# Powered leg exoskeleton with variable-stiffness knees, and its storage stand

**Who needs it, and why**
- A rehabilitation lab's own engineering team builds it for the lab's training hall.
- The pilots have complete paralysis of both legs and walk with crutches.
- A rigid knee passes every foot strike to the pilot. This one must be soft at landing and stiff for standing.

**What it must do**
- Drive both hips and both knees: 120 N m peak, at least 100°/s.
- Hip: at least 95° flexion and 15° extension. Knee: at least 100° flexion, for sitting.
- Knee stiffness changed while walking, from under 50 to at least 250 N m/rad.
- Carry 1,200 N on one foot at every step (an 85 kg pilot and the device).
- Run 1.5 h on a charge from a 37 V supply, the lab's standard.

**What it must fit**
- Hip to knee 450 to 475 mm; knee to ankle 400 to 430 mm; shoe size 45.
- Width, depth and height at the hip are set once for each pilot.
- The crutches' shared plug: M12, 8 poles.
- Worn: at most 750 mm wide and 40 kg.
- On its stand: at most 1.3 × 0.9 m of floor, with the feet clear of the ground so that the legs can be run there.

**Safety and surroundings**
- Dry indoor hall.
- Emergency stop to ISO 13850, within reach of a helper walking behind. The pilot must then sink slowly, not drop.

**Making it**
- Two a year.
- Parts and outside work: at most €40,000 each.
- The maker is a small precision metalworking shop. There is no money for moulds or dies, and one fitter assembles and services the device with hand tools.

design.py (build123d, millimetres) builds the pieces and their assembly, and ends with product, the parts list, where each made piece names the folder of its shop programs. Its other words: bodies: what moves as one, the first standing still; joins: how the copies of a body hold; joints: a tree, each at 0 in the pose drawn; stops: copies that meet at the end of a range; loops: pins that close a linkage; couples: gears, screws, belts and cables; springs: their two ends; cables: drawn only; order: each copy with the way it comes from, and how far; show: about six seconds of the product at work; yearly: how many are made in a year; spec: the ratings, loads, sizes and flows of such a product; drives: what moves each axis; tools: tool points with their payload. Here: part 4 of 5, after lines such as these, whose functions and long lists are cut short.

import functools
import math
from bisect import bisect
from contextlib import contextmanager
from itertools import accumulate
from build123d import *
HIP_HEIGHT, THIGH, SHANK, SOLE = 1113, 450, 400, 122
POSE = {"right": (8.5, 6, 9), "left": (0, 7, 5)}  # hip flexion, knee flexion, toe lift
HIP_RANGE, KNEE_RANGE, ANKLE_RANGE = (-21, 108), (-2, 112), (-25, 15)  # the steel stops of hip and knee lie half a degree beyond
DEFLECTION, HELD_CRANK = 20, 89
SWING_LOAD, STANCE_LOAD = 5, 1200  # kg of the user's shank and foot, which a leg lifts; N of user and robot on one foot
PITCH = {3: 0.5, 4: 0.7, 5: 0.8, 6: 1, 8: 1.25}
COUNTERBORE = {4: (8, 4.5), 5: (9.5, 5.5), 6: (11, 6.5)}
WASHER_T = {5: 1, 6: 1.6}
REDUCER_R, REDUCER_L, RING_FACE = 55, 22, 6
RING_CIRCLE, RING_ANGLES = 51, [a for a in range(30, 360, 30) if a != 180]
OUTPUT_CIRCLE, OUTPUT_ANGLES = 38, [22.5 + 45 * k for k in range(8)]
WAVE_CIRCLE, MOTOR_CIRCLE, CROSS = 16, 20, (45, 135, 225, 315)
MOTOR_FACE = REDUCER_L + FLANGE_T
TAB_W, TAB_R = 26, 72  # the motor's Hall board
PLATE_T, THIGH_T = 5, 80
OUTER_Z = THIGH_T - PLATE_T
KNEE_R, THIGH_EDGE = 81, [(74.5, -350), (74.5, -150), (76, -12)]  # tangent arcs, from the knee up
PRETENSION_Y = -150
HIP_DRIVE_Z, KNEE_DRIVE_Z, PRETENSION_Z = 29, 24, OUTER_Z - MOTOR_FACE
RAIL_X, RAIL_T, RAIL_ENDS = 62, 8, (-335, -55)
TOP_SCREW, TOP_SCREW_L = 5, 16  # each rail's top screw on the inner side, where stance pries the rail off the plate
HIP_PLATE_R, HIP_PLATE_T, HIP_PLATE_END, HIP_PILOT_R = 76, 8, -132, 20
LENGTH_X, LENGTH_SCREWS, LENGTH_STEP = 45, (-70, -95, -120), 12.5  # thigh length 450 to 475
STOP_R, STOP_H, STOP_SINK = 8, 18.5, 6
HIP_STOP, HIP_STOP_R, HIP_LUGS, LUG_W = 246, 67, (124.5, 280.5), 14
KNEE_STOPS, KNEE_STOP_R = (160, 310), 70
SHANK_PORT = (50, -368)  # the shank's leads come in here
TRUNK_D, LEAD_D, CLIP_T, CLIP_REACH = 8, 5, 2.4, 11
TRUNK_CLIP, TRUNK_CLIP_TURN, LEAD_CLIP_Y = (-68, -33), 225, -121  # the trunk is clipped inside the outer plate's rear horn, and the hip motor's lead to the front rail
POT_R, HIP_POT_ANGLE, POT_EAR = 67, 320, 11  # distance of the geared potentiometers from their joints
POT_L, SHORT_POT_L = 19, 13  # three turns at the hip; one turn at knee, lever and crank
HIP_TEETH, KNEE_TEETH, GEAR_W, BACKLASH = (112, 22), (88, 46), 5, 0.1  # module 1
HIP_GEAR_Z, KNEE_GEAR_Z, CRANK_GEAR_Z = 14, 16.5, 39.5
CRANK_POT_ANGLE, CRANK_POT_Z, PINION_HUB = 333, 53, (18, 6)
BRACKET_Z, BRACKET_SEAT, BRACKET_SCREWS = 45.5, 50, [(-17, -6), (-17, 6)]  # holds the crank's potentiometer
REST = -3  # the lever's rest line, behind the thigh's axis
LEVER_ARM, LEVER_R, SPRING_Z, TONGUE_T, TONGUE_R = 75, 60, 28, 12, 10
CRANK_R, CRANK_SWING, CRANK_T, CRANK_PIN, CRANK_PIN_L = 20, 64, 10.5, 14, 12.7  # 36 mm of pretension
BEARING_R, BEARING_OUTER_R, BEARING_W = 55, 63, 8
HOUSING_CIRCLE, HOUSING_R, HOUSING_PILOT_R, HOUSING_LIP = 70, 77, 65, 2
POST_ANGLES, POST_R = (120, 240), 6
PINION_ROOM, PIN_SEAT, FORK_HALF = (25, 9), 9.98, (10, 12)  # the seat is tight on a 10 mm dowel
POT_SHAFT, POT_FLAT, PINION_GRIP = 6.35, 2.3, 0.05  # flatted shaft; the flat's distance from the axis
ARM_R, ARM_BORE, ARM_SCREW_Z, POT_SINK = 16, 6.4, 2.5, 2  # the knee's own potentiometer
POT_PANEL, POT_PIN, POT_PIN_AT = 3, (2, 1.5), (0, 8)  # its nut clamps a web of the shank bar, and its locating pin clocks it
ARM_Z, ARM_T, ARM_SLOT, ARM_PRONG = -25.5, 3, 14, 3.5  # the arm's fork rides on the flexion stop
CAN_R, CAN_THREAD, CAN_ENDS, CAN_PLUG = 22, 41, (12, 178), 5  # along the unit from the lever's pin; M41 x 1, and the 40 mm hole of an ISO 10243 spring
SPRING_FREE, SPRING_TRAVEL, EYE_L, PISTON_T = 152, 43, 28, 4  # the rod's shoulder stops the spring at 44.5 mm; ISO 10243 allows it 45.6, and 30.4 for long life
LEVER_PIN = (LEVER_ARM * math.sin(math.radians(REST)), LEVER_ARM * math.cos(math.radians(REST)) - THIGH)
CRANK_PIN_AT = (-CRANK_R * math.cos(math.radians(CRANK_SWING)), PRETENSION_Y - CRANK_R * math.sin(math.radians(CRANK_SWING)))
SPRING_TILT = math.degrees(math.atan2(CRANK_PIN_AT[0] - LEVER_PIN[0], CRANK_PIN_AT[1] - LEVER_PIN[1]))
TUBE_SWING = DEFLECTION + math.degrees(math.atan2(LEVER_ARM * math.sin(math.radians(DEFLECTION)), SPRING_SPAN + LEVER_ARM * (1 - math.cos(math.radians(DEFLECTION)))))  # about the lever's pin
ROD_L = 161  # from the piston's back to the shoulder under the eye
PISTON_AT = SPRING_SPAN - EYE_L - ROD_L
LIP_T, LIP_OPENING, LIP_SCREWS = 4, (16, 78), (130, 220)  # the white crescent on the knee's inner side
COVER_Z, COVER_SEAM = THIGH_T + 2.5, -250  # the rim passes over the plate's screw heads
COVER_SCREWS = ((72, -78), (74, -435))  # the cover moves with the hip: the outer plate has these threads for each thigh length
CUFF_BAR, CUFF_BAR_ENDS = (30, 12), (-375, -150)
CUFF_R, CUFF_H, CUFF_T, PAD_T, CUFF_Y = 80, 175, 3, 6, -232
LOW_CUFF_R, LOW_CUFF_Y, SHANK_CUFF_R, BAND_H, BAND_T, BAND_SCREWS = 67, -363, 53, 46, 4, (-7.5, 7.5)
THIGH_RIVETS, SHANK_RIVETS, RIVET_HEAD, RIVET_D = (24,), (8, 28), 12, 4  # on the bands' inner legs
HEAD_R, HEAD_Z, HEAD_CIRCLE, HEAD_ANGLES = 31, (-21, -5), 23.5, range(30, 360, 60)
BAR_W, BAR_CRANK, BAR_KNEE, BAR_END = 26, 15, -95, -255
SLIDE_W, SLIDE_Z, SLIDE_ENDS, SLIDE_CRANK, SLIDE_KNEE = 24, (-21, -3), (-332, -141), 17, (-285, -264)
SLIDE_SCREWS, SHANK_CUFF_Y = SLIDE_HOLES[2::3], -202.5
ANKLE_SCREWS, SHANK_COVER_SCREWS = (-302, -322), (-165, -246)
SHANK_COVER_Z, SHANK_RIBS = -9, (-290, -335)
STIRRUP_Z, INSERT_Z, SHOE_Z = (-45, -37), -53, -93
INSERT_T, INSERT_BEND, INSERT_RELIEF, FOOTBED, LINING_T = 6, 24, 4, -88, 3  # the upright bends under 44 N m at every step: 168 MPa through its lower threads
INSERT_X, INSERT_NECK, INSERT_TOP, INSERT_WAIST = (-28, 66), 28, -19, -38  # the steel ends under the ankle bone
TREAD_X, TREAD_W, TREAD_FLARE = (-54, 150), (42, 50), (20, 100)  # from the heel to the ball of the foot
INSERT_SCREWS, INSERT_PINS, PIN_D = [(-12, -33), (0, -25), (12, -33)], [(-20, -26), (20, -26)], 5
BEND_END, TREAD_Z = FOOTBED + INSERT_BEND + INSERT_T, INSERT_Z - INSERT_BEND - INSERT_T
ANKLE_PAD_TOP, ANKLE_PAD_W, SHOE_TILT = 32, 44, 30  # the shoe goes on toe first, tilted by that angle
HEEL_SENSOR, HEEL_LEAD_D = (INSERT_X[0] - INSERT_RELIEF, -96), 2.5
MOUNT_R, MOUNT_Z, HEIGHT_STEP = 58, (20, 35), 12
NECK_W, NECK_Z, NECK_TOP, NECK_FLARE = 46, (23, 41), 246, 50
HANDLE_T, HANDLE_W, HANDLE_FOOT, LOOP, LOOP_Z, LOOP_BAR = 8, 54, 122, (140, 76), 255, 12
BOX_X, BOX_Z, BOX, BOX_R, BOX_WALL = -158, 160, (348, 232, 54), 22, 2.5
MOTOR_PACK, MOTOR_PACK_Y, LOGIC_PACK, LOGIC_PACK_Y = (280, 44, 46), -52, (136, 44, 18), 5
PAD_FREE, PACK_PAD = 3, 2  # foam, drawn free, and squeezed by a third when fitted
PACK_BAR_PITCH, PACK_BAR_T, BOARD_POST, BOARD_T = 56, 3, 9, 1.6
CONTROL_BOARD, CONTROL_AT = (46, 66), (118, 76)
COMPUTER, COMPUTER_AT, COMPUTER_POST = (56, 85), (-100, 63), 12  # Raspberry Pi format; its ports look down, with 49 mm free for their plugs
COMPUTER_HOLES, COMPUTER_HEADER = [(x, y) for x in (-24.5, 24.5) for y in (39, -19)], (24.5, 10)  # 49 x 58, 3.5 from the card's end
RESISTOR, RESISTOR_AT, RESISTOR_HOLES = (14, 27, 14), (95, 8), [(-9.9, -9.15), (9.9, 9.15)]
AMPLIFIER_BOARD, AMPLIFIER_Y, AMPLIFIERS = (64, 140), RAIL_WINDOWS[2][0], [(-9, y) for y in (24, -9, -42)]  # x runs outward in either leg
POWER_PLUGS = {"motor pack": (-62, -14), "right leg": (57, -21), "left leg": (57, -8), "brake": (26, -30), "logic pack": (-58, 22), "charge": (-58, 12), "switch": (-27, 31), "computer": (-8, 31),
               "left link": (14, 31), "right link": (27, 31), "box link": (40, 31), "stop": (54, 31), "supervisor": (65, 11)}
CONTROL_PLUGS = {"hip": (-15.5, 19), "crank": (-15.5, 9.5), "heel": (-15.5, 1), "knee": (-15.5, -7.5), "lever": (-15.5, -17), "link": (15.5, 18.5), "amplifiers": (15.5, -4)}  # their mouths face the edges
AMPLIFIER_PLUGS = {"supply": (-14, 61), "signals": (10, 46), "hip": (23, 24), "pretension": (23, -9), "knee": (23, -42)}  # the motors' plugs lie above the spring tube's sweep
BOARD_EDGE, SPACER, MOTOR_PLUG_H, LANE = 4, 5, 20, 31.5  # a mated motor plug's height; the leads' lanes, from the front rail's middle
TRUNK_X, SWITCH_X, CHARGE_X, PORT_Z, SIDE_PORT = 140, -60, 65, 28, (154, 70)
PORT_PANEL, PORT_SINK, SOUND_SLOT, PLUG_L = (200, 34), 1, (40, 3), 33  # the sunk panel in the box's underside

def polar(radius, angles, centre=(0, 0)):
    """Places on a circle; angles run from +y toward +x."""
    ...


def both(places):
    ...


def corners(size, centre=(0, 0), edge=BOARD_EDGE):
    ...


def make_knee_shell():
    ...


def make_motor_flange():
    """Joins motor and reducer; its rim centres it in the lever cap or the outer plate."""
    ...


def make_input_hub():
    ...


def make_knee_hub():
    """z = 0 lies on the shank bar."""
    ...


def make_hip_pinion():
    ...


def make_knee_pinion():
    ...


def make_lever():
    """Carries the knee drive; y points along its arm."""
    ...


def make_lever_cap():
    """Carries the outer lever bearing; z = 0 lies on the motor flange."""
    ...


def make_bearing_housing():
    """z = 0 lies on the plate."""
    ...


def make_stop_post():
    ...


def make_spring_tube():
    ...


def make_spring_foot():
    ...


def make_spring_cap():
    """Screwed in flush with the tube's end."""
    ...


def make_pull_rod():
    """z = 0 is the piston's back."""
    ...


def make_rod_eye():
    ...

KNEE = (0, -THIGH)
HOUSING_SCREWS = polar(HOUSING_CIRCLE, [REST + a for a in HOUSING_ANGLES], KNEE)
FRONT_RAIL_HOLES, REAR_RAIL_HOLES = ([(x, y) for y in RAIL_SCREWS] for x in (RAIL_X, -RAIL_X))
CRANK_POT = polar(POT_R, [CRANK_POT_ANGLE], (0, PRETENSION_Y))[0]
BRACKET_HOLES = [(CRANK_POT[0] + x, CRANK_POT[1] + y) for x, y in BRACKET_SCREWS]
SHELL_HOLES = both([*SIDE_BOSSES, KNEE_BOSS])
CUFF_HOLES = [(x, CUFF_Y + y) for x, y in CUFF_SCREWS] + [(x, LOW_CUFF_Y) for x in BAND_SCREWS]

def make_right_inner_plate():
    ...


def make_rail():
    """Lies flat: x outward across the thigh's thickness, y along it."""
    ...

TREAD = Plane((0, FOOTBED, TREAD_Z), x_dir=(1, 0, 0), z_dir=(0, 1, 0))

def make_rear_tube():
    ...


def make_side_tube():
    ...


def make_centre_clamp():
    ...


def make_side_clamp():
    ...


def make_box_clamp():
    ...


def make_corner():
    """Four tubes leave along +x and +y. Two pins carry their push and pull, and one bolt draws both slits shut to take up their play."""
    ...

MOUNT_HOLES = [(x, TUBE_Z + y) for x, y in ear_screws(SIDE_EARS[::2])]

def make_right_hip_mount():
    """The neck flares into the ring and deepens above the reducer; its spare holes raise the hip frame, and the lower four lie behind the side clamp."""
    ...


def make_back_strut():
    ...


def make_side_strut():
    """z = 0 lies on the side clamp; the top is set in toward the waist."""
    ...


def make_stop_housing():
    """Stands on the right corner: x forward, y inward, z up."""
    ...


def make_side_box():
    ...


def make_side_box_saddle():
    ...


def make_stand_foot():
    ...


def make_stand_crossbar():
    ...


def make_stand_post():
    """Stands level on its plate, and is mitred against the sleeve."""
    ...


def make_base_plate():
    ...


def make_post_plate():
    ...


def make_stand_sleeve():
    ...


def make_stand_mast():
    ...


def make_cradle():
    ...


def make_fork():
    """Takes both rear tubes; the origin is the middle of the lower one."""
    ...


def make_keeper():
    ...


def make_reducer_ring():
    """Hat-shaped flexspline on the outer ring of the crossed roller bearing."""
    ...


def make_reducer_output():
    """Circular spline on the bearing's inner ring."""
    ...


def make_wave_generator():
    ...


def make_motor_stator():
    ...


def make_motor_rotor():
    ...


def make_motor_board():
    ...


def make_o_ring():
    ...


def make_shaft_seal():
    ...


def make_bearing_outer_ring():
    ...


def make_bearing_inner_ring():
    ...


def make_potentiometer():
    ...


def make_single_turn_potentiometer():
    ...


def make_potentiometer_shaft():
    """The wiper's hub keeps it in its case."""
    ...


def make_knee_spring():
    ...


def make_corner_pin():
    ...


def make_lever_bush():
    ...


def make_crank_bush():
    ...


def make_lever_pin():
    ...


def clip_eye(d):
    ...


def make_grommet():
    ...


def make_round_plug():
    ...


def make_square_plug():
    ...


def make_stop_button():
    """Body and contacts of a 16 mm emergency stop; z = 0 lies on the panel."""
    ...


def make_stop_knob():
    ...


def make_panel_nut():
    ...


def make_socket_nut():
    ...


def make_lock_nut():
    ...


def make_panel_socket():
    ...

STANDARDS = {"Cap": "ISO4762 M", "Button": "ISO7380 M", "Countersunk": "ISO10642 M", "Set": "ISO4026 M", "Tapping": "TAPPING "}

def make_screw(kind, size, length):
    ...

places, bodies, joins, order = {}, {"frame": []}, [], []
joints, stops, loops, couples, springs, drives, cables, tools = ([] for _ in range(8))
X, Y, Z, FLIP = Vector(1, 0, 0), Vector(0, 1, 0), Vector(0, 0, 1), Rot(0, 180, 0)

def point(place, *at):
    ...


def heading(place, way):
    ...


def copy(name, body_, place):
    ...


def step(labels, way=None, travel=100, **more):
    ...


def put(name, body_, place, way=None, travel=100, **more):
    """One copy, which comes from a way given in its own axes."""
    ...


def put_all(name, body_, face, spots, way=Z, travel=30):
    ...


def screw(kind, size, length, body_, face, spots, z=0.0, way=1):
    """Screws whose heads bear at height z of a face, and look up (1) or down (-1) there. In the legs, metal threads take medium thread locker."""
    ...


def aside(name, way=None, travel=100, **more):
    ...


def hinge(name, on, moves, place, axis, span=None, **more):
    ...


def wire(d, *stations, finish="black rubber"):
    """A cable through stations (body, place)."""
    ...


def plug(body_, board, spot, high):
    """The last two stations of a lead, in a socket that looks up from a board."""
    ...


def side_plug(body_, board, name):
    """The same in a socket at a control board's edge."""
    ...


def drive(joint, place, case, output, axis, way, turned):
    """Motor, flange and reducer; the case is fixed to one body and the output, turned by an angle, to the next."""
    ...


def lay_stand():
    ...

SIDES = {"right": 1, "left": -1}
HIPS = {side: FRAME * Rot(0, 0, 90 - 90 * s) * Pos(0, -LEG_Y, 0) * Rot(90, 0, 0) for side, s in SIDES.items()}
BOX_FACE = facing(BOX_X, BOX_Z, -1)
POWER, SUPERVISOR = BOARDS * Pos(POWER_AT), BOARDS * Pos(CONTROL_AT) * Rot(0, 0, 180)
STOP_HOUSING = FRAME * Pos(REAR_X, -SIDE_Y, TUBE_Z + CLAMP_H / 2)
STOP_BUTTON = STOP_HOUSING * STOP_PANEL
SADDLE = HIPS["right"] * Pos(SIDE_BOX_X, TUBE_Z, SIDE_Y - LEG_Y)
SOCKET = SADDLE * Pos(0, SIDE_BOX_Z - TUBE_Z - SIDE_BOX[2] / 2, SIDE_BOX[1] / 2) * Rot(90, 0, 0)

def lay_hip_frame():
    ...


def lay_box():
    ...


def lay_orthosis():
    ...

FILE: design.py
def lay_leg(side):
    s, hip, (flexion, bend, lift) = SIDES[side], HIPS[side], POSE[side]
    thigh_, lever_, shank_, foot_, crank_, can_, rod_ = (f"{side} {name}" for name in ("thigh", "lever", "shank", "foot", "crank", "spring tube", "pull rod"))

    def on(base, x=0.0, y=0.0, z=0.0, turn=0.0):
        return base * Pos(s * x, y, z) * Rot(0, 0, -s * turn)

    def sided(spots):
        return [(s * x, y) for x, y in spots]

    def flat(base, z, thick):
        """A plate that both legs share lies face down on the left."""
        return base * (Pos(0, 0, z) if s > 0 else Pos(0, 0, z + thick) * FLIP)

    def worn(base, y, z):
        """The axes of a cuff."""
        return on(base, 0, y, z) * Rot(0, 0, 90 - 90 * s) * Rot(-90, 0, 0)

    def geared(name, carrier, at, angle, gear_at, gear_turn, teeth, joint, hub):
        """A potentiometer's pinion, in mesh with the gear on a hub; its flat looks away from the gear."""
        tooth = gear_turn + 90 * s
        turn = angle + 180 + ((angle - tooth) * teeth[0] / teeth[1] + 180 / teeth[1] - 90 * s) % (360 / teeth[1])
        hinge(joint + " pinion", carrier, joint + " pinion", at, gear_at)
        couples.append({"follows": joint + " pinion", "drive": joint, "ratio": -teeth[0] / teeth[1], "between": [f"{name}-{len(places.get(name, [])) + 1}", hub]})
        return on(at, turn=turn)

    def potentiometer(name, place, carrier, turner, fitting):
        """The shaft's flat is turned as its fitting is."""
        return step([copy(name, carrier, place), copy(name + " shaft", turner, fitting * Pos(0, 0, (place.position - fitting.position).length))], heading(place, Z), 40)[1]

    def set_screw(body_, fitting, z):
        screw("Set", 3, 6, body_, fitting * Pos(0, -POT_FLAT - 6, z) * Rot(90, 0, 0), [(0, 0)])

    def board(name, size, place):
        put_all("Spacer", thigh_, place * Pos(0, 0, -SPACER), corners(size))
        label = put(name, thigh_, place, Z, 30)
        screw("Cap", 3, 12, thigh_, place, corners(size), BOARD_T)
        return label

    def clip(name, d, place, length):
        """Gives the stations of the cable at both ends of the clip."""
        put(name, thigh_, place, Z, 30)
        screw("Button", 4, length, thigh_, place, [(0, 0)], CLIP_T)
        return [(thigh_, place * Pos(s * x, 0) * Pos(clip_eye(d))) for x in (-9, 9)]

    def inner_rail_screws(spots):
        put("Top rail screw", thigh_, on(thigh, *spots[0]) * FLIP, Z, 30)
        screw("Button", 4, 12, thigh_, thigh, sided(spots[1:]), 0, -1)

    def stop(name, base, radius, angle, z, way, seat_, length):
        face = on(base, *polar(radius, [angle])[0], z) * (FLIP if way < 0 else Pos())
        put(name, thigh_, face, Z, 30)
        screw("Cap", 6, length, thigh_, face, [(0, 0)], seat_)

    n, hand = 1 + (s < 0), side.capitalize()
    thigh = on(hip, turn=-flexion)
    knee, pretension = on(thigh, *KNEE), on(thigh, 0, PRETENSION_Y)
    lever, shank = on(knee, turn=REST), on(knee, turn=bend)
    crank = on(pretension, z=PRETENSION_Z, turn=270 - CRANK_SWING)
    can = on(thigh, *LEVER_PIN, SPRING_Z, SPRING_TILT) * Rot(-90, 0, 0)
    eye = on(thigh, *CRANK_PIN_AT, SPRING_Z, SPRING_TILT)
    ankle = on(shank, 0, -SHANK)
    foot = on(ankle, turn=-lift)
    out, up, rail_z = heading(thigh, Z), [0, 1, 0], (PLATE_T + OUTER_Z) / 2
    front_rail, rear_rail = (on(thigh, x, 0, rail_z) * Rot(0, -90, 0) for x in (RAIL_X, -RAIL_X))
    amplifiers, control = (front_rail * Rot(0, 90 - 90 * s, 0) * face * Pos(0, AMPLIFIER_Y, RAIL_T / 2 + SPACER) for face in (Pos(), FLIP))

    with aside(side + " leg", out, 260):
        plate = put(hand + " inner plate", thigh_, thigh)
        joins.append([put("Grommet", thigh_, on(thigh, *SHANK_PORT), Z, 20), plate, "press"])  # it is folded in, and its rims hold it
        put("Rail", thigh_, rear_rail, X)
        inner_rail_screws(REAR_RAIL_HOLES)
        put("Bearing housing", thigh_, on(lever, z=PLATE_T), Z, 30)
        screw("Button", 4, 12, thigh_, thigh, sided(HOUSING_SCREWS), 0, -1)
        step([copy("Bearing outer ring", thigh_, on(knee, z=PLATE_T)), copy("Bearing inner ring", lever_, on(knee, z=PLATE_T))], out, 30)
        put("Knee shell", thigh_, thigh, Z)
        with aside(side + " knee unit", path=[heading(thigh, Z * 20), heading(thigh, Y * 12), heading(thigh, Z * 90)]):
            arm = put("Lever", lever_, lever)
            joins.append([put("Lever bush", lever_, on(lever, 0, LEVER_ARM, SPRING_Z - TONGUE_T / 2), Z, 30), arm, "press"])
            pinion_at = geared("Knee pinion", lever_, on(lever, 0, -POT_R, KNEE_GEAR_Z), 180, up, bend - REST, KNEE_TEETH, side + " knee", f"Knee hub-{n}")
            wheel = step([copy("Knee pinion", side + " knee pinion", pinion_at)], heading(lever, -Y), 50)[0]
            joins.append([wheel, potentiometer("Single-turn potentiometer", on(lever, 0, -POT_R, SPRING_Z + TONGUE_T / 2), lever_, side + " knee pinion", pinion_at), "press"])
            with aside(side + " spring unit", heading(can, Z), 40):
                put("Spring tube", can_, can)
                put("Pull rod", rod_, can * Pos(0, 0, PISTON_AT), Z, 170)
                spring = put("Knee spring", can_, can * Pos(0, 0, PISTON_AT + PISTON_T), Z, 180)
                put("Spring cap", can_, can, Z, 40)
                ring = put("Rod eye", rod_, eye, Y, 30)
                fork = put("Spring foot", can_, can, -Z, 20)
                joins.append([put("Crank bush", rod_, eye * Pos(0, 0, -TONGUE_T / 2), Z, 30), ring, "press"])
            joins.append([put("Lever pin", can_, on(thigh, *LEVER_PIN, SPRING_Z - FORK_HALF[1]), Z, 60), fork, "press"])
            drive(side + " knee", on(lever, z=KNEE_DRIVE_Z), lever_, shank_, up, 1, bend - REST)
            put("Lever cap", lever_, on(lever, z=KNEE_DRIVE_Z + MOTOR_FACE), Z, 40)
            screw("Cap", 4, 55, lever_, lever, polar(RING_CIRCLE, RING_ANGLES), OUTER_Z)
            put("Knee hub", shank_, on(shank, z=HEAD_Z[1]), -Z, 40)
            screw("Cap", 4, 16, shank_, shank, polar(OUTPUT_CIRCLE, OUTPUT_ANGLES), KNEE_GEAR_Z, -1)
        posts = put_all("Stop post", thigh_, on(lever, z=PLATE_T + BEARING_W), polar(HOUSING_CIRCLE, POST_ANGLES), Z, 80)
        with aside(side + " hip unit", out):
            put(hand + " hip mount", "frame", hip)
            pot = on(hip, *polar(POT_R, [HIP_POT_ANGLE])[0])
            pinion_at = geared("Hip pinion", "frame", pot * Pos(0, 0, HIP_GEAR_Z), HIP_POT_ANGLE, [0, -1, 0], -flexion, HIP_TEETH, side + " hip", f"Hip hub-{n}")
            shaft = potentiometer("Potentiometer", pot * Pos(0, 0, MOUNT_Z[1]), "frame", side + " hip pinion", pinion_at)
            joins.append([put("Hip pinion", side + " hip pinion", pinion_at, -Z, 20), shaft, "press"])
            drive(side + " hip", on(hip, z=HIP_DRIVE_Z), "frame", thigh_, [0, -1, 0], 1, -flexion)
            screw("Cap", 4, 35, "frame", hip, polar(RING_CIRCLE, RING_ANGLES), HIP_DRIVE_Z + MOTOR_FACE)
            put("Hip hub", thigh_, on(thigh, z=PLATE_T + HIP_PLATE_T), -Z, 30)
            with aside(side + " hip plate", heading(thigh, -Z), 40):
                put("Hip plate", thigh_, flat(thigh, PLATE_T, HIP_PLATE_T))
                stop("Stop", thigh, HIP_STOP_R, HIP_STOP, PLATE_T + HIP_PLATE_T, 1, STOP_H - STOP_SINK, 20)
            screw("Cap", 4, 30, thigh_, thigh, polar(OUTPUT_CIRCLE, OUTPUT_ANGLES), PLATE_T, -1)
        screw("Button", 5, 12, thigh_, thigh, both([(LENGTH_X, y) for y in LENGTH_SCREWS]), 0, -1)
        with aside(side + " outer plate", out):  # a mandrel through the inner plate holds the rod's eye under the crank pin; the open front shows it enter
            put("Outer plate", thigh_, flat(thigh, OUTER_Z, PLATE_T))
            trunk_clip = clip("Trunk clip", TRUNK_D, on(thigh, *TRUNK_CLIP, OUTER_Z, TRUNK_CLIP_TURN) * FLIP, 8)
            put("Bearing housing", thigh_, on(lever, z=OUTER_Z) * FLIP, Z, 30)
            screw("Button", 4, 12, thigh_, thigh, sided(HOUSING_SCREWS), THIGH_T)
            step([copy("Bearing outer ring", thigh_, on(knee, z=OUTER_Z - BEARING_W)), copy("Bearing inner ring", lever_, on(knee, z=OUTER_Z - BEARING_W))], heading(thigh, -Z), 30)
            drive(side + " pretension", on(pretension, z=PRETENSION_Z), thigh_, crank_, up, -1, 270 - CRANK_SWING)
            screw("Cap", 4, 30, thigh_, pretension, polar(RING_CIRCLE, RING_ANGLES), PRETENSION_Z + RING_FACE, -1)
            gear = put("Crank", crank_, crank, -Z, 30)
            screw("Cap", 4, 12, crank_, crank, polar(OUTPUT_CIRCLE, OUTPUT_ANGLES), COUNTERBORE[4][1] - CRANK_T, -1)
            pinion_at = geared("Crank pinion", thigh_, on(thigh, *CRANK_POT, CRANK_GEAR_Z), CRANK_POT_ANGLE, up, 270 - CRANK_SWING, KNEE_TEETH, side + " pretension", gear)
            with aside(side + " crank sensor", heading(thigh, -Z), 50):
                put("Sensor bracket", thigh_, on(thigh, *CRANK_POT) * Rot(0, 0, 90 - 90 * s))
                potentiometer("Single-turn potentiometer", on(thigh, *CRANK_POT, CRANK_POT_Z), thigh_, side + " pretension pinion", pinion_at)
            screw("Cap", 4, 30, thigh_, thigh, sided(BRACKET_HOLES), BRACKET_SEAT, -1)
            put("Crank pinion", side + " pretension pinion", pinion_at, -Z, 30)
            set_screw(side + " pretension pinion", pinion_at, -PINION_HUB[1] / 2)
        screw("Button", 4, 12, thigh_, thigh, sided(REAR_RAIL_HOLES), THIGH_T)
        pin_end = crank * Pos(0, CRANK_R, -CRANK_T - CRANK_PIN_L) * FLIP
        put("Crank washer", crank_, pin_end, Z, 30)
        screw("Cap", 5, 10, crank_, pin_end, [(0, 0)], 1.5)
        with aside(side + " front rail", heading(thigh, X * s), 70):  # it carries both boards, and slides out with them once the front shell is off
            put("Rail", thigh_, front_rail)
            carrier = board(hand + " amplifier board", AMPLIFIER_BOARD, amplifiers)
            joins.extend([module, carrier, "solder"] for module in put_all("Servo amplifier", thigh_, amplifiers * Pos(0, 0, BOARD_T), sided(AMPLIFIERS)))
            board("Control board", CONTROL_BOARD, control)
        inner_rail_screws(FRONT_RAIL_HOLES)
        screw("Button", 4, 12, thigh_, thigh, sided(FRONT_RAIL_HOLES), THIGH_T)
        lead_clip = clip("Lead clip", LEAD_D, Plane(on(thigh, RAIL_X + RAIL_T / 2, LEAD_CLIP_Y, rail_z).position, x_dir=heading(thigh, -Y * s), z_dir=heading(thigh, X * s)).location, 10)
        put("Front shell", thigh_, flat(thigh, 0, THIGH_T), X, 50)
        put(hand + " rear shell", thigh_, thigh, -X * s, 50)
        for z, way in ((0, -1), (THIGH_T, 1)):
            screw("Tapping", 2.9, 16, thigh_, thigh, SHELL_HOLES, z, way)
        with aside(side + " cover", out, 40):
            joins.append([put("Upper cover", thigh_, on(thigh, z=COVER_Z)), put("Lower cover", thigh_, on(thigh, z=COVER_Z), Z, 40), "glue"])
        screw("Button", 3, 8, thigh_, thigh, both(COVER_SCREWS), THIGH_T + 4)

        put(hand + " knee lip", thigh_, knee, -Z, 20)
        screw("Button", 3, 6, thigh_, knee, sided(polar(KNEE_R - 6, LIP_SCREWS)), -2, -1)
        sensor_arm = on(knee, z=ARM_Z, turn=KNEE_STOPS[1])
        with aside(side + " shank bar", heading(thigh, -Z), 50):
            put("Shank bar", shank_, shank)
            potentiometer("Knee potentiometer", on(shank, z=HEAD_Z[1] - POT_SINK), shank_, thigh_, sensor_arm)
            put("Potentiometer nut", shank_, on(shank, z=HEAD_Z[1] - POT_SINK - POT_PANEL) * FLIP, Z, 30)
        screw("Cap", 5, 20, shank_, shank, polar(HEAD_CIRCLE, HEAD_ANGLES), HEAD_Z[0] + COUNTERBORE[5][1], -1)
        stop("Stop", knee, KNEE_STOP_R, KNEE_STOPS[0], 0, -1, STOP_H - STOP_SINK, 25)
        stop("Flexion stop", knee, KNEE_STOP_R, KNEE_STOPS[1], 0, -1, STOP_H, 30)
        put("Sensor arm", thigh_, sensor_arm, -Z, 20)
        set_screw(thigh_, sensor_arm, ARM_SCREW_Z)
        put("Lower bar", shank_, shank, -Z, 30)
        put_all("Washer", shank_, on(shank, z=HEAD_Z[1] + BAR_CRANK), [(0, y) for y in SLIDE_SCREWS])
        screw("Cap", 6, 30, shank_, shank, [(0, y) for y in SLIDE_SCREWS], HEAD_Z[1] + BAR_CRANK + WASHER_T[6])
        with aside(side + " foot", heading(shank, -Y), 60):
            joint = step([copy(hand + " ankle", shank_, ankle), copy(hand + " stirrup", foot_, foot)])
            insert = put(hand + " shoe insert", foot_, foot, -Z, 30)
            joins.extend([pin, joint[1], "press"] for pin in put_all("Stirrup pin", foot_, on(foot, z=STIRRUP_Z[1]), INSERT_PINS))
            screw("Cap", 6, 22, foot_, foot, INSERT_SCREWS, STIRRUP_Z[1])
            heel = on(foot, HEEL_SENSOR[0], FOOTBED + INSERT_T, HEEL_SENSOR[1]) * Rot(-90, 0, 0)
            joins.append([put("Heel sensor", foot_, heel, Z, 30), insert, "glue"])
            filler = put("Insole filler", foot_, flat(foot * TREAD.location, 0, INSERT_T), -Z * s, 20)
            insole = put("Insole", foot_, flat(foot * TREAD.location, INSERT_T, LINING_T), Z * s, 20)
            joins.extend([insole, under_it, "glue"] for under_it in (insert, filler))
            joins.append([put("Bend pad", foot_, on(foot, INSERT_X[s > 0], BEND_END, TREAD_Z) * Rot(0, -90, 0), Y - X, 20), insert, "glue"])
            joins.append([put("Ankle pad", foot_, flat(foot, INSERT_Z - INSERT_T - LINING_T, LINING_T), -Z * s, 20), insert, "glue"])
            shoe = on(foot, z=SHOE_Z) * Rot(0, 90 - 90 * s, 0) * Rot(-90, 0, 0)
            upper, *_ = step([copy(name, foot_, shoe) for name in ("Shoe upper", "Shoe sole", "Shoe lace")], heading(shoe, X - Z * 0.3), 220,
                             turn={"at": point(shoe, TREAD_X[1], 0, FOOTBED), "axis": [0, -1, 0], "angle": SHOE_TILT})
            joins.append([upper, insert, "glue"])
        screw("Button", 6, 30, shank_, shank, [(0, y) for y in ANKLE_SCREWS], SLIDE_Z[1] - SLIDE_CRANK)
        put("Shank cover", shank_, on(shank, z=SHANK_COVER_Z), Z, 50)
        screw("Button", 4, 12, shank_, shank, [(0, y) for y in SHANK_COVER_SCREWS], HEAD_Z[1] + BAR_CRANK + 3)

        put("Cuff bar", thigh_, on(thigh, z=-CUFF_BAR[1]), -Z, 20)
        cuff_at = worn(thigh, CUFF_Y, -CUFF_BAR[1])
        cuff = put("Upper cuff", thigh_, cuff_at, Y, 20)
        screw("Button", 5, 20, thigh_, thigh, CUFF_HOLES[:4], -CUFF_BAR[1] - CUFF_T, -1)
        joins.append([put("Cuff pad", thigh_, cuff_at, X, 170), cuff, "glue"])
        joins.append([put("Upper strap", thigh_, cuff_at, X, 60), cuff, "glue"])  # only the hook patches are glued; the strap peels off them
        for name, body_, base, y, z, radius, rivets, size, length, spots in (("Thigh", thigh_, thigh, LOW_CUFF_Y, -CUFF_BAR[1], LOW_CUFF_R, THIGH_RIVETS, 5, 20, CUFF_HOLES[4:]),
                                                                             ("Shank", shank_, shank, SHANK_CUFF_Y, SLIDE_Z[0], SHANK_CUFF_R, SHANK_RIVETS, 6, 12, [(0, SHANK_CUFF_Y + y) for y in BAND_SCREWS])):
            cuff_at = worn(base, y, z)
            step([copy(name + " band", body_, cuff_at), copy(f"{hand} {name.lower()} strap", body_, cuff_at), *(copy(name + " rivet", body_, cuff_at * Pos(x, 2 * radius) * Rot(-90, 0, 0)) for x in rivets)], heading(base, -Z), 30)
            screw("Button", size, length, body_, base, spots, z - BAND_T, -1)
    put("Handle", "frame", on(hip, z=NECK_Z[1]), Z, 20)
    screw("Cap", 6, 55, "frame", hip, MOUNT_HOLES, NECK_Z[1] + HANDLE_T)

    # Hip width, depth and height and the lengths of thigh and shank are set with screws out or slack, and are no joints here
    hinge(side + " hip", "frame", thigh_, hip, [0, -1, 0], [a - flexion for a in HIP_RANGE])
    hinge(side + " deflection", thigh_, lever_, knee, up, (-DEFLECTION, DEFLECTION), after={side + " knee": 40}, holds_by="load")  # the spring centres it; a straight knee would meet its stop first
    hinge(side + " knee", lever_, shank_, knee, up, [a - bend for a in KNEE_RANGE])
    hinge(side + " ankle", shank_, foot_, on(ankle, z=sum(STIRRUP_Z) / 2), [0, -1, 0], [a - lift for a in ANKLE_RANGE], holds_by=joint)  # the unit's two springs hold it, not friction
    hinge(side + " pretension", thigh_, crank_, crank, up, (0, 2 * CRANK_SWING))
    hinge(side + " spring tube", lever_, can_, can, up, (-round(TUBE_SWING, 1) + 0.1, round(TUBE_SWING, 1) - 0.1), after={side + " knee": 40})
    joints.append({"name": rod_, "type": "slide", "on": can_, "moves": rod_, "at": point(can, 0, 0, PISTON_AT), "axis": heading(can, Z), "range": [round(CAN_ENDS[0] + CAN_PLUG - PISTON_AT + 0.1, 1), SPRING_TRAVEL]})
    loops.append({"between": [rod_, crank_], "at": point(eye, 0, 0, 0), "axis": up})
    springs.append({"copy": spring, "from": [rod_, point(can, 0, 0, PISTON_AT + PISTON_T)], "to": [can_, point(can, 0, 0, CAN_ENDS[1] - CAN_PLUG)]})
    stops.extend({"joint": side + " deflection", "at": way * s * DEFLECTION, "between": [arm, post]} for way, post in zip((1, -1), posts))
    tools.append({"on": insert, "at": point(foot, 0, FOOTBED, SHOE_Z), "payload_kg": SWING_LOAD})

    def at(x, y, z, base=thigh, body_=thigh_):
        return body_, on(base, x, y, z)

    def amplifier(name, high):
        return plug(thigh_, amplifiers, sided([AMPLIFIER_PLUGS[name]])[0], high)

    def lane(name, x, *stations):
        """Down or up the front rail, in the lane beside the control board, to a socket; each station is a height and how far it has moved over into the lane."""
        way = math.copysign(LANE, -s * CONTROL_PLUGS[name][0])
        return [*(at(x, y, rail_z + way * over) for y, over in stations), *side_plug(thigh_, control, name)]

    outlet = BOX_FACE * Pos(s * TRUNK_X, -BOX[1] / 2 - PLUG_L, PORT_Z)
    # The trunk hangs behind the hip in one free loop of 350 mm, from its plug to its clip: it bends to a radius of 29 mm at the least, at any angle of the hip and any length of the thigh.
    trunk = [*(("frame", outlet * Pos(0, y, 0)) for y in (0, -6)), *(at(*spot, hip, "frame") for spot in ((-195, -29, -65), (-210, -59, -40), (-219, -70, 0), (-212, -60, 40), (-188, -38, 67), (-153, -18, 78))),
             at(-112, -2, 76), at(-86, -8, 72), *trunk_clip, at(-34, -51, 67), at(-4, -66, 56), at(22, -78, 43)]
    supply_z = rail_z + AMPLIFIER_PLUGS["supply"][0]
    wire(TRUNK_D, *trunk, at(40, -97, 32), at(48, -122, 27), at(49, -150, supply_z), at(48.8, -178, supply_z), at(48.8, -191.5, supply_z))
    wire(3, *trunk, at(44, -87, 41), at(64, -93, 42), at(77, -108, 42), *lane("link", 75, (-135, 0.2), (-190, 0.85), (-230, 1)))  # the trunk's thin cores
    # The hip's own leads cross it in front, and the shank's cross the knee behind, so that flexion slackens them; their bows give what the hip's extension and the longest thigh take
    # The motors' leads run between the spring tube and the outer plate.
    wire(LEAD_D, *(at(*spot, hip, "frame") for spot in ((0, TAB_R - 1, 62.5), (6, 98, 62), (35, 112, 60), (75, 82, 58), (95, 26, 57))), at(90, -26, 57), at(81, -64, 56), at(76, -92, 53),
         *lead_clip, at(68, -155, 54), at(60, -175, 57), at(44, -192, 60), at(22, -207, 63), at(13, -223, 63), *amplifier("hip", MOTOR_PLUG_H))
    wire(LEAD_D, at(0, PRETENSION_Y + 66, OUTER_Z + 1), at(4, -83, 62), at(28, -86, 53), at(62, -88, 52), at(78, -125, 42), at(72, -166, 46), at(46, -190, 51), at(18, -208, 56), at(5, -232, 57), at(10, -259, 61), *amplifier("pretension", MOTOR_PLUG_H))
    wire(LEAD_D, *(at(0, y, KNEE_DRIVE_Z + MOTOR_FACE + 3.5, lever, lever_) for y in (TAB_R - 1, TAB_R + 12)), at(-24, -344, 58), at(-18, -316, 60), at(6, -305, 63), *amplifier("knee", MOTOR_PLUG_H))
    wire(4.5, *amplifier("signals", 6)[::-1], at(33, -205, 45), at(41, -189, 40), at(62, -176, 37), *lane("amplifiers", 70.5, (-188, 0.25), (-220, 0.9), (-252, 1)))
    wire(3.2, at(0, 0, MOUNT_Z[1] + POT_L + 2.5, pot, "frame"), at(3, 6, 63, pot, "frame"), *(at(*spot, hip, "frame") for spot in ((-22, 80, 54), (20, 80, 50), (58, 62, 50), (84, 16, 41))), at(84, -28, 36), at(78, -64, 28), at(77, -102, 27),
         *lane("hip", 75, (-150, 0.5 * s - 0.1), (-200, 0.95), (-230, 1)))
    wire(3.2, *(at(CRANK_POT[0] + x, CRANK_POT[1], CRANK_POT_Z + SHORT_POT_L + 3.5) for x in (0, 9)), at(-4, -74, 66), at(28, -76, 54), at(62, -80, 33), at(80, -108, 32), *lane("crank", 71, (-160, 0.2), (-205, 0.9), (-240, 1)))
    wire(3.2, at(0, -POT_R, SPRING_Z + TONGUE_T / 2 + SHORT_POT_L + 2.5, lever, lever_), at(8, -POT_R - 3, 57, lever, lever_), at(45, -62, 56, lever, lever_), at(78, -480, 56), at(87, -455, 32), at(84, -430, 54), at(82, -395, 42),
         *lane("lever", 75, (-350, 0.2), (-315, 0.9), (-292, 1)))

    def round_knee(radius, shift):
        """In the gap between the shank bar and the inner plate, then through the grommet and under the front rail's end."""
        return [at(*polar(radius, [215])[0], -2.5, shank, shank_), *(at(x, y, -2.5, knee) for x, y in polar(radius, (270, 320, 360))), at(36 + shift, -386 - shift, -4.5),
                *(at(SHANK_PORT[0] + shift, SHANK_PORT[1], z) for z in (-3, 8)), at(62 + shift, -363, 27 - shift)]

    wire(3.2, *(at(0, y, z, shank, shank_) for y, z in ((-5, 8.5), (-10, 10.5), (-12.8, 5), (-13, 0), (-17, -2.2), (-31, -2.5))), *round_knee(44, -1.5), *lane("knee", 71.6, (-345, 0), (-315, 0.85), (-283, 1)))
    wire(HEEL_LEAD_D, *(at(HEEL_SENSOR[0], y, z, foot, foot_) for y, z in ((FOOTBED + INSERT_T - 1, TREAD_Z - INSERT_RELIEF + 1), (-84.5, -76), (-85, -66), (-82, -58.5), (-72, -57.5), (-50, -58), (-20, -58))),
         *(at(*spot, shank, shank_) for spot in ((-40, -385, -58), (-22, -350, -57), (-20, -290, -48), (-17, -250, -17), (-17, -205, -12), (-17, -150, -14), (-4, -100, -24), (3, -66, -24), (16, -50, -20), (16, -48, -6), (2, -48, -2.5))),
         *round_knee(49, 1.7), *lane("heel", 68.5, (-345, 0), (-312, 0.85), (-274, 1)))


def lay_box_wiring():
    def at(*spots):
        return [("frame", BOX_FACE * Pos(spot)) for spot in spots]

    def power(name, high, dx=0.0, dy=0.0):
        return plug("frame", POWER * Pos(dx, dy), POWER_PLUGS[name], high)

    bottom = -BOX[1] / 2
    for pole, finish in ((-1, "black rubber"), (1, "red rubber")):
        wire(4, *at((-(MOTOR_PACK[0] + PACK_PAD) / 2, MOTOR_PACK_Y + 12, 36 + 4 * pole), (-156, -28, 40 + 4 * pole), (-146, -4, 46 + 4 * pole), (-100, 30, 48 + 3 * pole), (-56, 57 + 3.6 * pole, 47)), *power("motor pack", 16, dy=3.6 * pole), finish=finish)
        wire(2.5, *at((-(LOGIC_PACK[0] + PACK_PAD) / 2, LOGIC_PACK_Y + 3 * pole, 16), (-72, 6 + 3 * pole, 24), (-66 - 2 * pole, 22, 34), (-62 - 2 * pole, 55, 37), (-52 - 2 * pole, 90, 38)), *power("logic pack", 14, -2 * pole), finish=finish)
        wire(1.8, *at((SWITCH_X + 3.5 * pole, bottom + PORT_SINK + 17, PORT_Z), (SWITCH_X + 3.5 * pole, -89, 34), (-58 + 2 * pole, -74, 56), (-40 + 2 * pole, -20, 58), (-16 + 1.3 * pole, 92, 42)), *power("switch", 7, 1.25 * pole), finish=finish)
        x, y = RESISTOR_AT[0], RESISTOR_AT[1] + pole * (RESISTOR[1] / 2 + 10)
        wire(2.5, *at((x, y, BOX_WALL + BOARD_POST + RESISTOR[2] / 2), (x - 2, y + 2, 30), (58, 28 + 8 * pole, 46)), *power("brake", MOTOR_PLUG_H, 2.75 * pole), finish=finish)
    wire(4, *at((CHARGE_X, bottom + PORT_SINK + 12, PORT_Z), (CHARGE_X, -91, 34), (58, -74, 56), (30, -20, 60), (-20, 45, 52), (-42, 80, 38)), *power("charge", 7))
    for side, s in SIDES.items():
        socket = at(*((s * x, y, z) for x, y, z in ((TRUNK_X, bottom + 10, PORT_Z), (143, -85, 28), (149, -45, 28), (140, -10, 34))))
        wire(TRUNK_D, *socket, *at(*(((108, 18, 46), (78, 46, 46)) if s > 0 else ((-100, 10, 44), (-20, 22, 50), (50, 56, 52)))), *power(side + " leg", 14))
        wire(3, *socket, *at(*(((108, 18, 46), (70, 80, 46), (46, 100, 36)) if s > 0 else ((-100, 10, 44), (-20, 22, 50), (20, 92, 42)))), *power(side + " link", 6))
    header = plug("frame", BOX_FACE * Pos(*COMPUTER_AT, BOX_WALL + COMPUTER_POST), (COMPUTER_HEADER[0], COMPUTER_HEADER[1] + 18), 8.5)
    wire(3.5, *header[::-1], *at((-66, 96, 42), (-46, 102, 48), (-8, 104, 40)), *power("computer", 7))
    wire(3, *side_plug("frame", SUPERVISOR, "link")[::-1], *at((87, 60, 24), (84, 74, 42), (58, 100, 38)), *power("box link", 6))
    wire(4.5, *side_plug("frame", SUPERVISOR, "amplifiers")[::-1], *at((88, 92, 18), (88, 104, 30), (81, 97, 40)), *power("supervisor", 6))
    x, y = SIDE_PORT
    wire(4, ("frame", STOP_BUTTON * Pos(0, 0, -34)), ("frame", STOP_BUTTON * Pos(0, 0, -42)), ("frame", STOP_HOUSING * Pos(-4, 40, 16)), *at((x + 1, y + 3, -10), (x + 1, y + 3, 10), (142, 84, 36), (82, 102, 46)), *power("stop", 6))
    lead = [("frame", SOCKET * Pos(0, 0, -12)), *(("frame", SADDLE * Pos(spot)) for spot in ((0, -38, 10), (0, -41.5, -2), (0, -42, -18), (-14, -15, -32), (-36, 42, -52))), *at((x + 1, y - 3, -18), (x + 1, y - 3, 5))]
    wire(4, *lead, *at((151, 60, 14)), *side_plug("frame", SUPERVISOR, "hip"))
    wire(3, *lead, *at((151, 66.5, 13.5)), *side_plug("frame", SUPERVISOR, "crank"))  # the second crutch's cores


lay_stand()
lay_hip_frame()
for leg in SIDES:
    lay_leg(leg)
lay_box()
lay_box_wiring()
lay_orthosis()


BLACK, SILVER, WHITE, STEEL = "black anodised", "aluminium", "#f2f2f4 plastic", "steel"

MADE = {
    ("aluminium 7075-T6", SILVER): ["Motor flange", "Hip hub", "Knee hub", "Crank", "Lever"],
    ("aluminium 7075-T6", BLACK): ["Right inner plate", "Left inner plate", "Outer plate", "Hip plate", "Right hip mount", "Left hip mount", "Shank bar", "Lower bar", "Lever cap", "Bearing housing"],
    ("aluminium 6061-T6", BLACK): ["Rear tube", "Side tube", "Corner", "Centre clamp", "Side clamp", "Box clamp", "Handle", "Back strut", "Side strut", "Cuff bar", "Rail"],
    ("aluminium 6061-T6", SILVER): ["Sensor arm", "Sensor bracket", "Pack bar"],
    ("aluminium 5052-H32", BLACK): ["Upper cuff"],
    ("alloy steel 42CrMo4", "blackened steel"): ["Input hub", "Stop", "Flexion stop", "Stop post", "Pull rod", "Rod eye", "Right shoe insert", "Left shoe insert"],
    ("alloy steel 42CrMo4", "nickel"): ["Spring tube", "Spring foot"],
    ("phosphor bronze", "bronze"): ["Spring cap"],
    ("acetal (POM)", "black plastic"): ["Hip pinion", "Knee pinion", "Crank pinion"],
    ("PETG", WHITE): ["Front shell", "Right rear shell", "Left rear shell", "Knee shell", "Upper cover", "Lower cover", "Shank cover", "Back box", "Box lid"],
    ("resin", WHITE): ["Right knee lip", "Left knee lip"],
    ("resin", "black plastic"): ["Stop housing"],
    ("PETG", "black plastic"): ["Side box saddle"],
    ("PETG", "#6d6d72 plastic"): ["Side box"],
    ("foam", "#141416 plastic"): ["Cuff pad", "Insole", "Bend pad", "Ankle pad"],
    ("cork", "#b08a56 plastic"): ["Insole filler"],
    ("FR4", "green"): ["Power board", "Control board", "Right amplifier board", "Left amplifier board"],
    ("mild steel S235", "#0e0e10 paint"): ["Stand foot", "Stand crossbar", "Base plate", "Post plate", "Stand post", "Stand sleeve", "Stand mast", "Cradle", "Keeper"],
    ("structural steel S355", "#0e0e10 paint"): ["Fork"],
}


def thread(male, d, start, end, pitch=None):
    return {"male": male, "d": d, "pitch": pitch or PITCH[d], "from": list(start), "to": list(end)}


def tapped(d, spots, start, end):
    return [thread(False, d, (x, y, start), (x, y, end)) for x, y in spots]


def unit(name, finish, material, grams, threads=None, **more):
    return {"bought": name, "finish": finish, "material": material, "grams": grams, **({"threads": threads} if threads else {}), **more}


MOTOR = "flat brushless motor 90 x 27, 36 V 260 W, 0.56 N m, with Hall sensors"
REDUCER = "strain wave reducer size 25, 160 to 1, short hat type with crossed roller bearing"
BEARING = "thin-section four-point ball bearing 110 x 126 x 8, sealed"
POT, SHORT_POT = "three-turn precision potentiometer 10 k, 6.35 mm shaft", "single-turn precision potentiometer 10 k, 340 degrees, 0.1 % linearity, 6.35 mm shaft"
POT_THREAD = [thread(True, 10, (0, 0, 0), (0, 0, -8), 0.75)]
ANKLE = "orthotic ankle joint for a 24 mm bar, with two spring units"
SHOE, ORTHOSIS, BUTTON = "running shoe, size 45", "thoracolumbar orthosis with back stay and shoulder straps", "emergency stop button 16 mm, 2 NC, 30 V 3 A"
THIGH_CUFF, SHANK_CUFF = "orthotic thigh cuff with pad and strap", "orthotic calf cuff with pad and strap"
ANKLE_THREADS = tapped(6, [(0, SHANK + y) for y in ANKLE_SCREWS], SLIDE_Z[0] - SLIDE_CRANK, STIRRUP_Z[0] - 6)
BOUGHT = {
    "Motor stator": unit(MOTOR, "aluminium", "steel", 370, tapped(5, polar(MOTOR_CIRCLE, CROSS), MOTOR_FACE, MOTOR_FACE + 10)),
    "Motor rotor": unit(MOTOR, "stainless steel", "steel", 215),
    "Motor board": unit(MOTOR, "#1c7a3c plastic", "FR4", 15),
    "Reducer ring": unit(REDUCER, STEEL, "steel", 470),
    "Reducer output": unit(REDUCER, STEEL, "steel", 340, tapped(4, polar(OUTPUT_CIRCLE, OUTPUT_ANGLES), 0, 10)),
    "Wave generator": unit(REDUCER, STEEL, "steel", 90),
    "Shaft seal": unit("radial shaft seal 10 x 17 x 3, NBR", "black rubber", "rubber NBR", 1),
    "O-ring": {"bought": "ORING 66x1.5"},
    "Bearing outer ring": unit(BEARING, STEEL, "steel", 75),
    "Bearing inner ring": unit(BEARING, STEEL, "steel", 70),
    "Potentiometer": unit(POT, "#1f5fd0 plastic", "PBT", 17, POT_THREAD),
    "Potentiometer shaft": unit(POT, STEEL, "steel", 5),
    "Single-turn potentiometer": unit(SHORT_POT, "#1f5fd0 plastic", "PBT", 12, POT_THREAD),
    "Single-turn potentiometer shaft": unit(SHORT_POT, STEEL, "steel", 5),
    "Knee potentiometer": unit(SHORT_POT + ", with locating pin", "#1f5fd0 plastic", "PBT", 12, POT_THREAD),
    "Knee potentiometer shaft": unit(SHORT_POT + ", with locating pin", STEEL, "steel", 5),
    "Potentiometer nut": {"bought": "ISO4035 M10x0.75"},
    "Knee spring": unit("die spring ISO 10243 40 x 20 x 152, heavy, 105 N/mm", "#b8241c paint", "spring steel", 600),
    "Corner pin": unit("slotted spring pin ISO 8752 10 x 60, 70 kN in double shear", "blackened steel", "spring steel", 22),
    "Stirrup pin": unit("slotted spring pin ISO 8752 5 x 22, 17.5 kN in double shear", "blackened steel", "spring steel", 2),
    "Lever bush": unit("wrapped steel and PTFE bush 10 x 12 x 12", "bronze", "steel", 3),
    "Crank bush": unit("wrapped steel and PTFE bush 14 x 16 x 12", "bronze", "steel", 4),
    "Lever pin": {"bought": "ISO2338 10x24"},
    "Top rail screw": {"bought": f"ISO7380 M{TOP_SCREW}x{TOP_SCREW_L} 10.9", "finish": "zinc steel"},  # tightened to 7 N m, with thread locker
    "Crank washer": unit("large washer 5.3 x 18 x 1.5", "zinc steel", "steel", 3),
    "Spacer": unit("nylon spacer 3.2 x 6 x 5", "white plastic", "PA6", 0.1),
    "Servo amplifier": unit("servo amplifier module 50 V 5 A, 15 A peak", "#1c7a3c plastic", "FR4", 12),
    "Right ankle": unit(ANKLE + ", right", "#8d8f94 paint", "titanium", 210, ANKLE_THREADS),
    "Left ankle": unit(ANKLE + ", left", "#8d8f94 paint", "titanium", 210, ANKLE_THREADS),
    "Right stirrup": unit(ANKLE + ", right", STEEL, "steel", 130),
    "Left stirrup": unit(ANKLE + ", left", STEEL, "steel", 130),
    "Heel sensor": unit("force-sensitive resistor 14 mm, self-adhesive", "black plastic", "PET", 0.3),
    "Shoe upper": unit(SHOE, "#14599c plastic", "fabric", 140),
    "Shoe sole": unit(SHOE, "#c9d52a plastic", "foam", 160),
    "Shoe lace": unit(SHOE, "#d5e02e plastic", "fabric", 8),
    "Upper strap": unit("loop strap 50 mm with two self-adhesive hook patches", "#141416 plastic", "fabric", 25),
    "Thigh band": unit(THIGH_CUFF, "#2a2a2e paint", "aluminium", 150),
    "Thigh rivet": unit(THIGH_CUFF, "nickel", "brass", 1),
    "Right thigh strap": unit(THIGH_CUFF, "#141416 plastic", "fabric", 45),
    "Left thigh strap": unit(THIGH_CUFF, "#141416 plastic", "fabric", 45),
    "Shank band": unit(SHANK_CUFF, "#2a2a2e paint", "aluminium", 125),
    "Shank rivet": unit(SHANK_CUFF, "nickel", "brass", 1),
    "Right shank strap": unit(SHANK_CUFF, "#141416 plastic", "fabric", 40),
    "Left shank strap": unit(SHANK_CUFF, "#141416 plastic", "fabric", 40),
    "Orthosis": unit(ORTHOSIS, "#6c6c74 plastic", "fabric", 750),
    "Orthosis stay": unit(ORTHOSIS, SILVER, "aluminium", 50),
    "Orthosis band": unit(ORTHOSIS, "#b4b8c0 plastic", "fabric", 60),
    "Orthosis straps": unit(ORTHOSIS, "#141416 plastic", "fabric", 160),
    "Motor pack": unit("lithium polymer pack 37 V 5 Ah with protection board and thermistor, XT60 plug", "#23407a plastic", "lithium polymer", 1250),
    "Logic pack": unit("lithium polymer pack 7.4 V 4 Ah with protection board and thermistor, JST VH plug with plus on pin 1", "#23407a plastic", "lithium polymer", 220),
    "Computer": unit("single-board computer 5 V 4 W, Raspberry Pi B format", "#1c7a3c plastic", "FR4", 45),
    "Stop button": unit(BUTTON, "#e6c21a plastic", "PA6", 15, [thread(True, 16, (0, 0, 0), (0, 0, -9.5), 1.5)]),
    "Stop knob": unit(BUTTON, "#d0201a plastic", "PA6", 6),
    "Panel nut": unit("nylon lock nut M16 x 1.5", "black plastic", "PA6", 1.5, [thread(False, 16, (0, 0, 0), (0, 0, 4), 1.5)]),
    "Crutch socket": unit("circular panel socket M12, 8 poles, keyed", "nickel", "brass", 12, [thread(True, 12, (0, 0, 0), (0, 0, -8), 1)]),
    "Charge socket": unit("circular panel socket M12, 4 poles, keyed, 60 V 4 A", "nickel", "brass", 12, [thread(True, 12, (0, 0, 0), (0, 0, -8), 1)]),
    "Socket nut": unit("panel nut M12 x 1", "nickel", "brass", 2, [thread(False, 12, (0, 0, 0), (0, 0, 3), 1)]),
    "Trunk socket": unit("circular panel socket M16, keyed, 2 poles of 25 A and 4 of 3 A", "black plastic", "PA6", 12, [thread(True, 16, (0, 0, 0), (0, 0, -8), 1.5), thread(True, 15, (0, 0, 11), (0, 0, 3), 1)]),
    "Trunk plug": unit("circular cable plug with M15 coupling ring and cord grip, keyed, 2 poles of 25 A and 4 of 3 A", "black plastic", "PA6", 18, [thread(False, 15, (0, 0, 3.5), (0, 0, 11), 1)]),
    "Brake resistor": unit("wirewound resistor 0.47 ohm 25 W in an aluminium housing", "#c9a23a paint", "aluminium", 14),
    "Main switch": {"bought": "SWITCH rocker"},
    "Grommet": unit("rubber grommet 8 x 11 for a 5 mm panel", "black rubber", "rubber", 0.7),
    "Round plug": unit("ribbed plug for 25 x 2 tube", "black plastic", "LDPE", 2),
    "Square plug": unit("ribbed plug for 50 x 50 x 2 tube", "black plastic", "LDPE", 12),
    "Trunk clip": unit("nylon P-clip for an 8 mm cable, M4", "black plastic", "PA6", 1),
    "Lead clip": unit("nylon P-clip for a 5 mm cable, M4", "black plastic", "PA6", 0.7),
    "Pack pad": unit("self-adhesive foam strip 14 x 38 x 3", "#141416 plastic", "foam", 0.2),
    "Washer": {"bought": "ISO7089 M6"},
    "Box washer": {"bought": "ISO7089 M5"},
    "Insert": {"bought": "INSERT M4x6"},
    "Lock nut": {"bought": "ISO7040 M8"},
}
CAN_THREADS = [((0, 0, CAN_ENDS[0]), (0, 0, CAN_ENDS[0] + CAN_PLUG)), ((0, 0, CAN_ENDS[1]), (0, 0, CAN_ENDS[1] - CAN_PLUG))]
PLANNED = {
    "Spring tube": [thread(False, CAN_THREAD, *ends, 1) for ends in CAN_THREADS],
    "Spring foot": [thread(True, CAN_THREAD, *CAN_THREADS[0], 1)],
    "Spring cap": [thread(True, CAN_THREAD, *CAN_THREADS[1], 1)],
    "Pull rod": [thread(True, 8, (0, 0, ROD_L), (0, 0, ROD_L + 13))],
    "Rod eye": [thread(False, 8, (0, -EYE_L, 0), (0, 16 - EYE_L, 0))],
}
pieces = {name: {"folder": name.lower().replace(" ", "_"), "material": material, "finish": finish, **({"threads": PLANNED[name]} if name in PLANNED else {})} for (material, finish), names in MADE.items() for name in names}
pieces |= BOUGHT
pieces |= {name: {"bought": STANDARDS[name.split()[0]] + name.split()[2].lstrip("M"), "finish": "blackened steel" if name[0] in "CS" else "stainless steel"} for name in places if " screw " in name}


def stride(hip, knee, ankle, side):
    return {f"{side} {joint}": angle - posed for joint, angle, posed in zip(("hip", "knee", "ankle"), (hip, knee, ankle), POSE[side])}


GAIT = [(28, 5, 4), (8, 12, 8), (-14, 8, 12), (22, 62, -8)]  # heel strike, stance, toe off, swing
show = [{"move": {f"{side} pretension": HELD_CRANK for side in SIDES}, "seconds": 0.6}]
show += [{"move": stride(*GAIT[k % 4], "right") | stride(*GAIT[(k + 2) % 4], "left"), "seconds": 0.6} for k in range(3, 9)]
show += [{"move": stride(88, 92, 4, "right") | stride(88, 92, 4, "left"), "seconds": 1.3}, {"move": {f"{side} {joint}": 0 for side in SIDES for joint in ("hip", "knee", "ankle", "pretension")}, "seconds": 1.2}]

if __name__ == "__main__":
    made = functools.cache(lambda make, *sizes: make(*sizes))
    assembly = Compound(children=[
        *[place * made(make_stand_crossbar) for place in places["Stand crossbar"]],  # Stand crossbar
        *[place * made(make_stand_foot) for place in places["Stand foot"]],  # Stand foot
        *[place * made(make_base_plate) for place in places["Base plate"]],  # Base plate
        *[place * made(make_square_plug) for place in places["Square plug"]],  # Square plug
        *[place * made(make_post_plate) for place in places["Post plate"]],  # Post plate
        *[place * made(make_stand_post) for place in places["Stand post"]],  # Stand post
        *[place * made(make_stand_sleeve) for place in places["Stand sleeve"]],  # Stand sleeve
        *[place * made(make_screw, "Cap", 8, 20) for place in places["Cap screw M8x20"]],  # Cap screw M8x20
        *[place * made(make_stand_mast) for place in places["Stand mast"]],  # Stand mast
        *[place * made(make_cradle) for place in places["Cradle"]],  # Cradle
        *[place * made(make_fork) for place in places["Fork"]],  # Fork
        *[place * made(make_screw, "Cap", 8, 75) for place in places["Cap screw M8x75"]],  # Cap screw M8x75
        *[place * made(make_lock_nut) for place in places["Lock nut"]],  # Lock nut
        *[place * made(make_centre_clamp) for place in places["Centre clamp"]],  # Centre clamp
        *[place * made(make_rear_tube) for place in places["Rear tube"]],  # Rear tube
        *[place * made(make_box_clamp) for place in places["Box clamp"]],  # Box clamp
        *[place * made(make_screw, "Cap", 5, 30) for place in places["Cap screw M5x30"]],  # Cap screw M5x30
        *[place * made(make_corner) for place in places["Corner"]],  # Corner
        *[place * made(make_side_tube) for place in places["Side tube"]],  # Side tube
        *[place * made(make_corner_pin) for place in places["Corner pin"]],  # Corner pin
        *[place * made(make_screw, "Cap", 8, 65) for place in places["Cap screw M8x65"]],  # Cap screw M8x65
        *[place * made(make_side_clamp) for place in places["Side clamp"]],  # Side clamp
        *[place * made(make_round_plug) for place in places["Round plug"]],  # Round plug
        *[place * made(make_side_strut) for place in places["Side strut"]],  # Side strut
        *[place * made(make_screw, "Button", 5, 16) for place in places["Button screw M5x16"]],  # Button screw M5x16
        *[place * made(make_back_strut) for place in places["Back strut"]],  # Back strut
        *[place * made(make_stop_housing) for place in places["Stop housing"]],  # Stop housing
        *[place * made(make_screw, "Cap", 4, 12) for place in places["Cap screw M4x12"]],  # Cap screw M4x12
        *[place * made(make_stop_button) for place in places["Stop button"]],  # Stop button
        *[place * made(make_stop_knob) for place in places["Stop knob"]],  # Stop knob
        *[place * made(make_panel_nut) for place in places["Panel nut"]],  # Panel nut
        *[place * made(make_side_box) for place in places["Side box"]],  # Side box
        *[place * made(make_panel_socket) for place in places["Crutch socket"]],  # Crutch socket
        *[place * made(make_socket_nut) for place in places["Socket nut"]],  # Socket nut
        *[place * made(make_side_box_saddle) for place in places["Side box saddle"]],  # Side box saddle
        *[place * made(make_screw, "Tapping", 2.9, 16) for place in places["Tapping screw 2.9x16"]],  # Tapping screw 2.9x16
        *[place * made(make_keeper) for place in places["Keeper"]],  # Keeper
        *[place * made(make_screw, "Cap", 5, 16) for place in places["Cap screw M5x16"]],  # Cap screw M5x16
        *[place * made(make_right_inner_plate) for place in places["Right inner plate"]],  # Right inner plate
        *[place * made(make_grommet) for place in places["Grommet"]],  # Grommet
        *[place * made(make_rail) for place in places["Rail"]],  # Rail
        *[place * made(make_screw, "Button", 4, 12) for place in places["Button screw M4x12"]],  # Button screw M4x12
        *[place * made(make_bearing_housing) for place in places["Bearing housing"]],  # Bearing housing
        *[place * made(make_bearing_outer_ring) for place in places["Bearing outer ring"]],  # Bearing outer ring
        *[place * made(make_bearing_inner_ring) for place in places["Bearing inner ring"]],  # Bearing inner ring
        *[place * made(make_knee_shell) for place in places["Knee shell"]],  # Knee shell
        *[place * made(make_lever) for place in places["Lever"]],  # Lever
        *[place * made(make_lever_bush) for place in places["Lever bush"]],  # Lever bush
        *[place * made(make_knee_pinion) for place in places["Knee pinion"]],  # Knee pinion
        *[place * made(make_single_turn_potentiometer) for place in places["Single-turn potentiometer"]],  # Single-turn potentiometer
        *[place * made(make_potentiometer_shaft) for place in places["Single-turn potentiometer shaft"]],  # Single-turn potentiometer shaft
        *[place * made(make_spring_tube) for place in places["Spring tube"]],  # Spring tube
        *[place * made(make_pull_rod) for place in places["Pull rod"]],  # Pull rod
        *[place * made(make_knee_spring) for place in places["Knee spring"]],  # Knee spring
        *[place * made(make_spring_cap) for place in places["Spring cap"]],  # Spring cap
        *[place * made(make_rod_eye) for place in places["Rod eye"]],  # Rod eye
        *[place * made(make_spring_foot) for place in places["Spring foot"]],  # Spring foot
        *[place * made(make_crank_bush) for place in places["Crank bush"]],  # Crank bush
        *[place * made(make_lever_pin) for place in places["Lever pin"]],  # Lever pin
        *[place * made(make_motor_flange) for place in places["Motor flange"]],  # Motor flange
        *[place * made(make_shaft_seal) for place in places["Shaft seal"]],  # Shaft seal
        *[place * made(make_motor_stator) for place in places["Motor stator"]],  # Motor stator
        *[place * made(make_motor_rotor) for place in places["Motor rotor"]],  # Motor rotor
        *[place * made(make_motor_board) for place in places["Motor board"]],  # Motor board
        *[place * made(make_screw, "Countersunk", 5, 16) for place in places["Countersunk screw M5x16"]],  # Countersunk screw M5x16
        *[place * made(make_input_hub) for place in places["Input hub"]],  # Input hub
        *[place * made(make_screw, "Set", 4, 5) for place in places["Set screw M4x5"]],  # Set screw M4x5
        *[place * made(make_o_ring) for place in places["O-ring"]],  # O-ring
        *[place * made(make_wave_generator) for place in places["Wave generator"]],  # Wave generator
        *[place * made(make_reducer_ring) for place in places["Reducer ring"]],  # Reducer ring
        *[place * made(make_reducer_output) for place in places["Reducer output"]],  # Reducer output
        *[place * made(make_screw, "Cap", 3, 8) for place in places["Cap screw M3x8"]],  # Cap screw M3x8
        *[place * made(make_lever_cap) for place in places["Lever cap"]],  # Lever cap
        *[place * made(make_screw, "Cap", 4, 55) for place in places["Cap screw M4x55"]],  # Cap screw M4x55
        *[place * made(make_knee_hub) for place in places["Knee hub"]],  # Knee hub
        *[place * made(make_screw, "Cap", 4, 16) for place in places["Cap screw M4x16"]],  # Cap screw M4x16
        *[place * made(make_stop_post) for place in places["Stop post"]],  # Stop post
        *[place * made(make_right_hip_mount) for place in places["Right hip mount"]],  # Right hip mount
        *[place * made(make_potentiometer) for place in places["Potentiometer"]],  # Potentiometer
        *[place * made(make_potentiometer_shaft) for place in places["Potentiometer shaft"]],  # Potentiometer shaft
        *[place * made(make_hip_pinion) for place in places["Hip pinion"]],  # Hip pinion
        *[place * made(make_screw, "Cap", 4, 35) for place in places["Cap screw M4x35"]],  # Cap screw M4x35
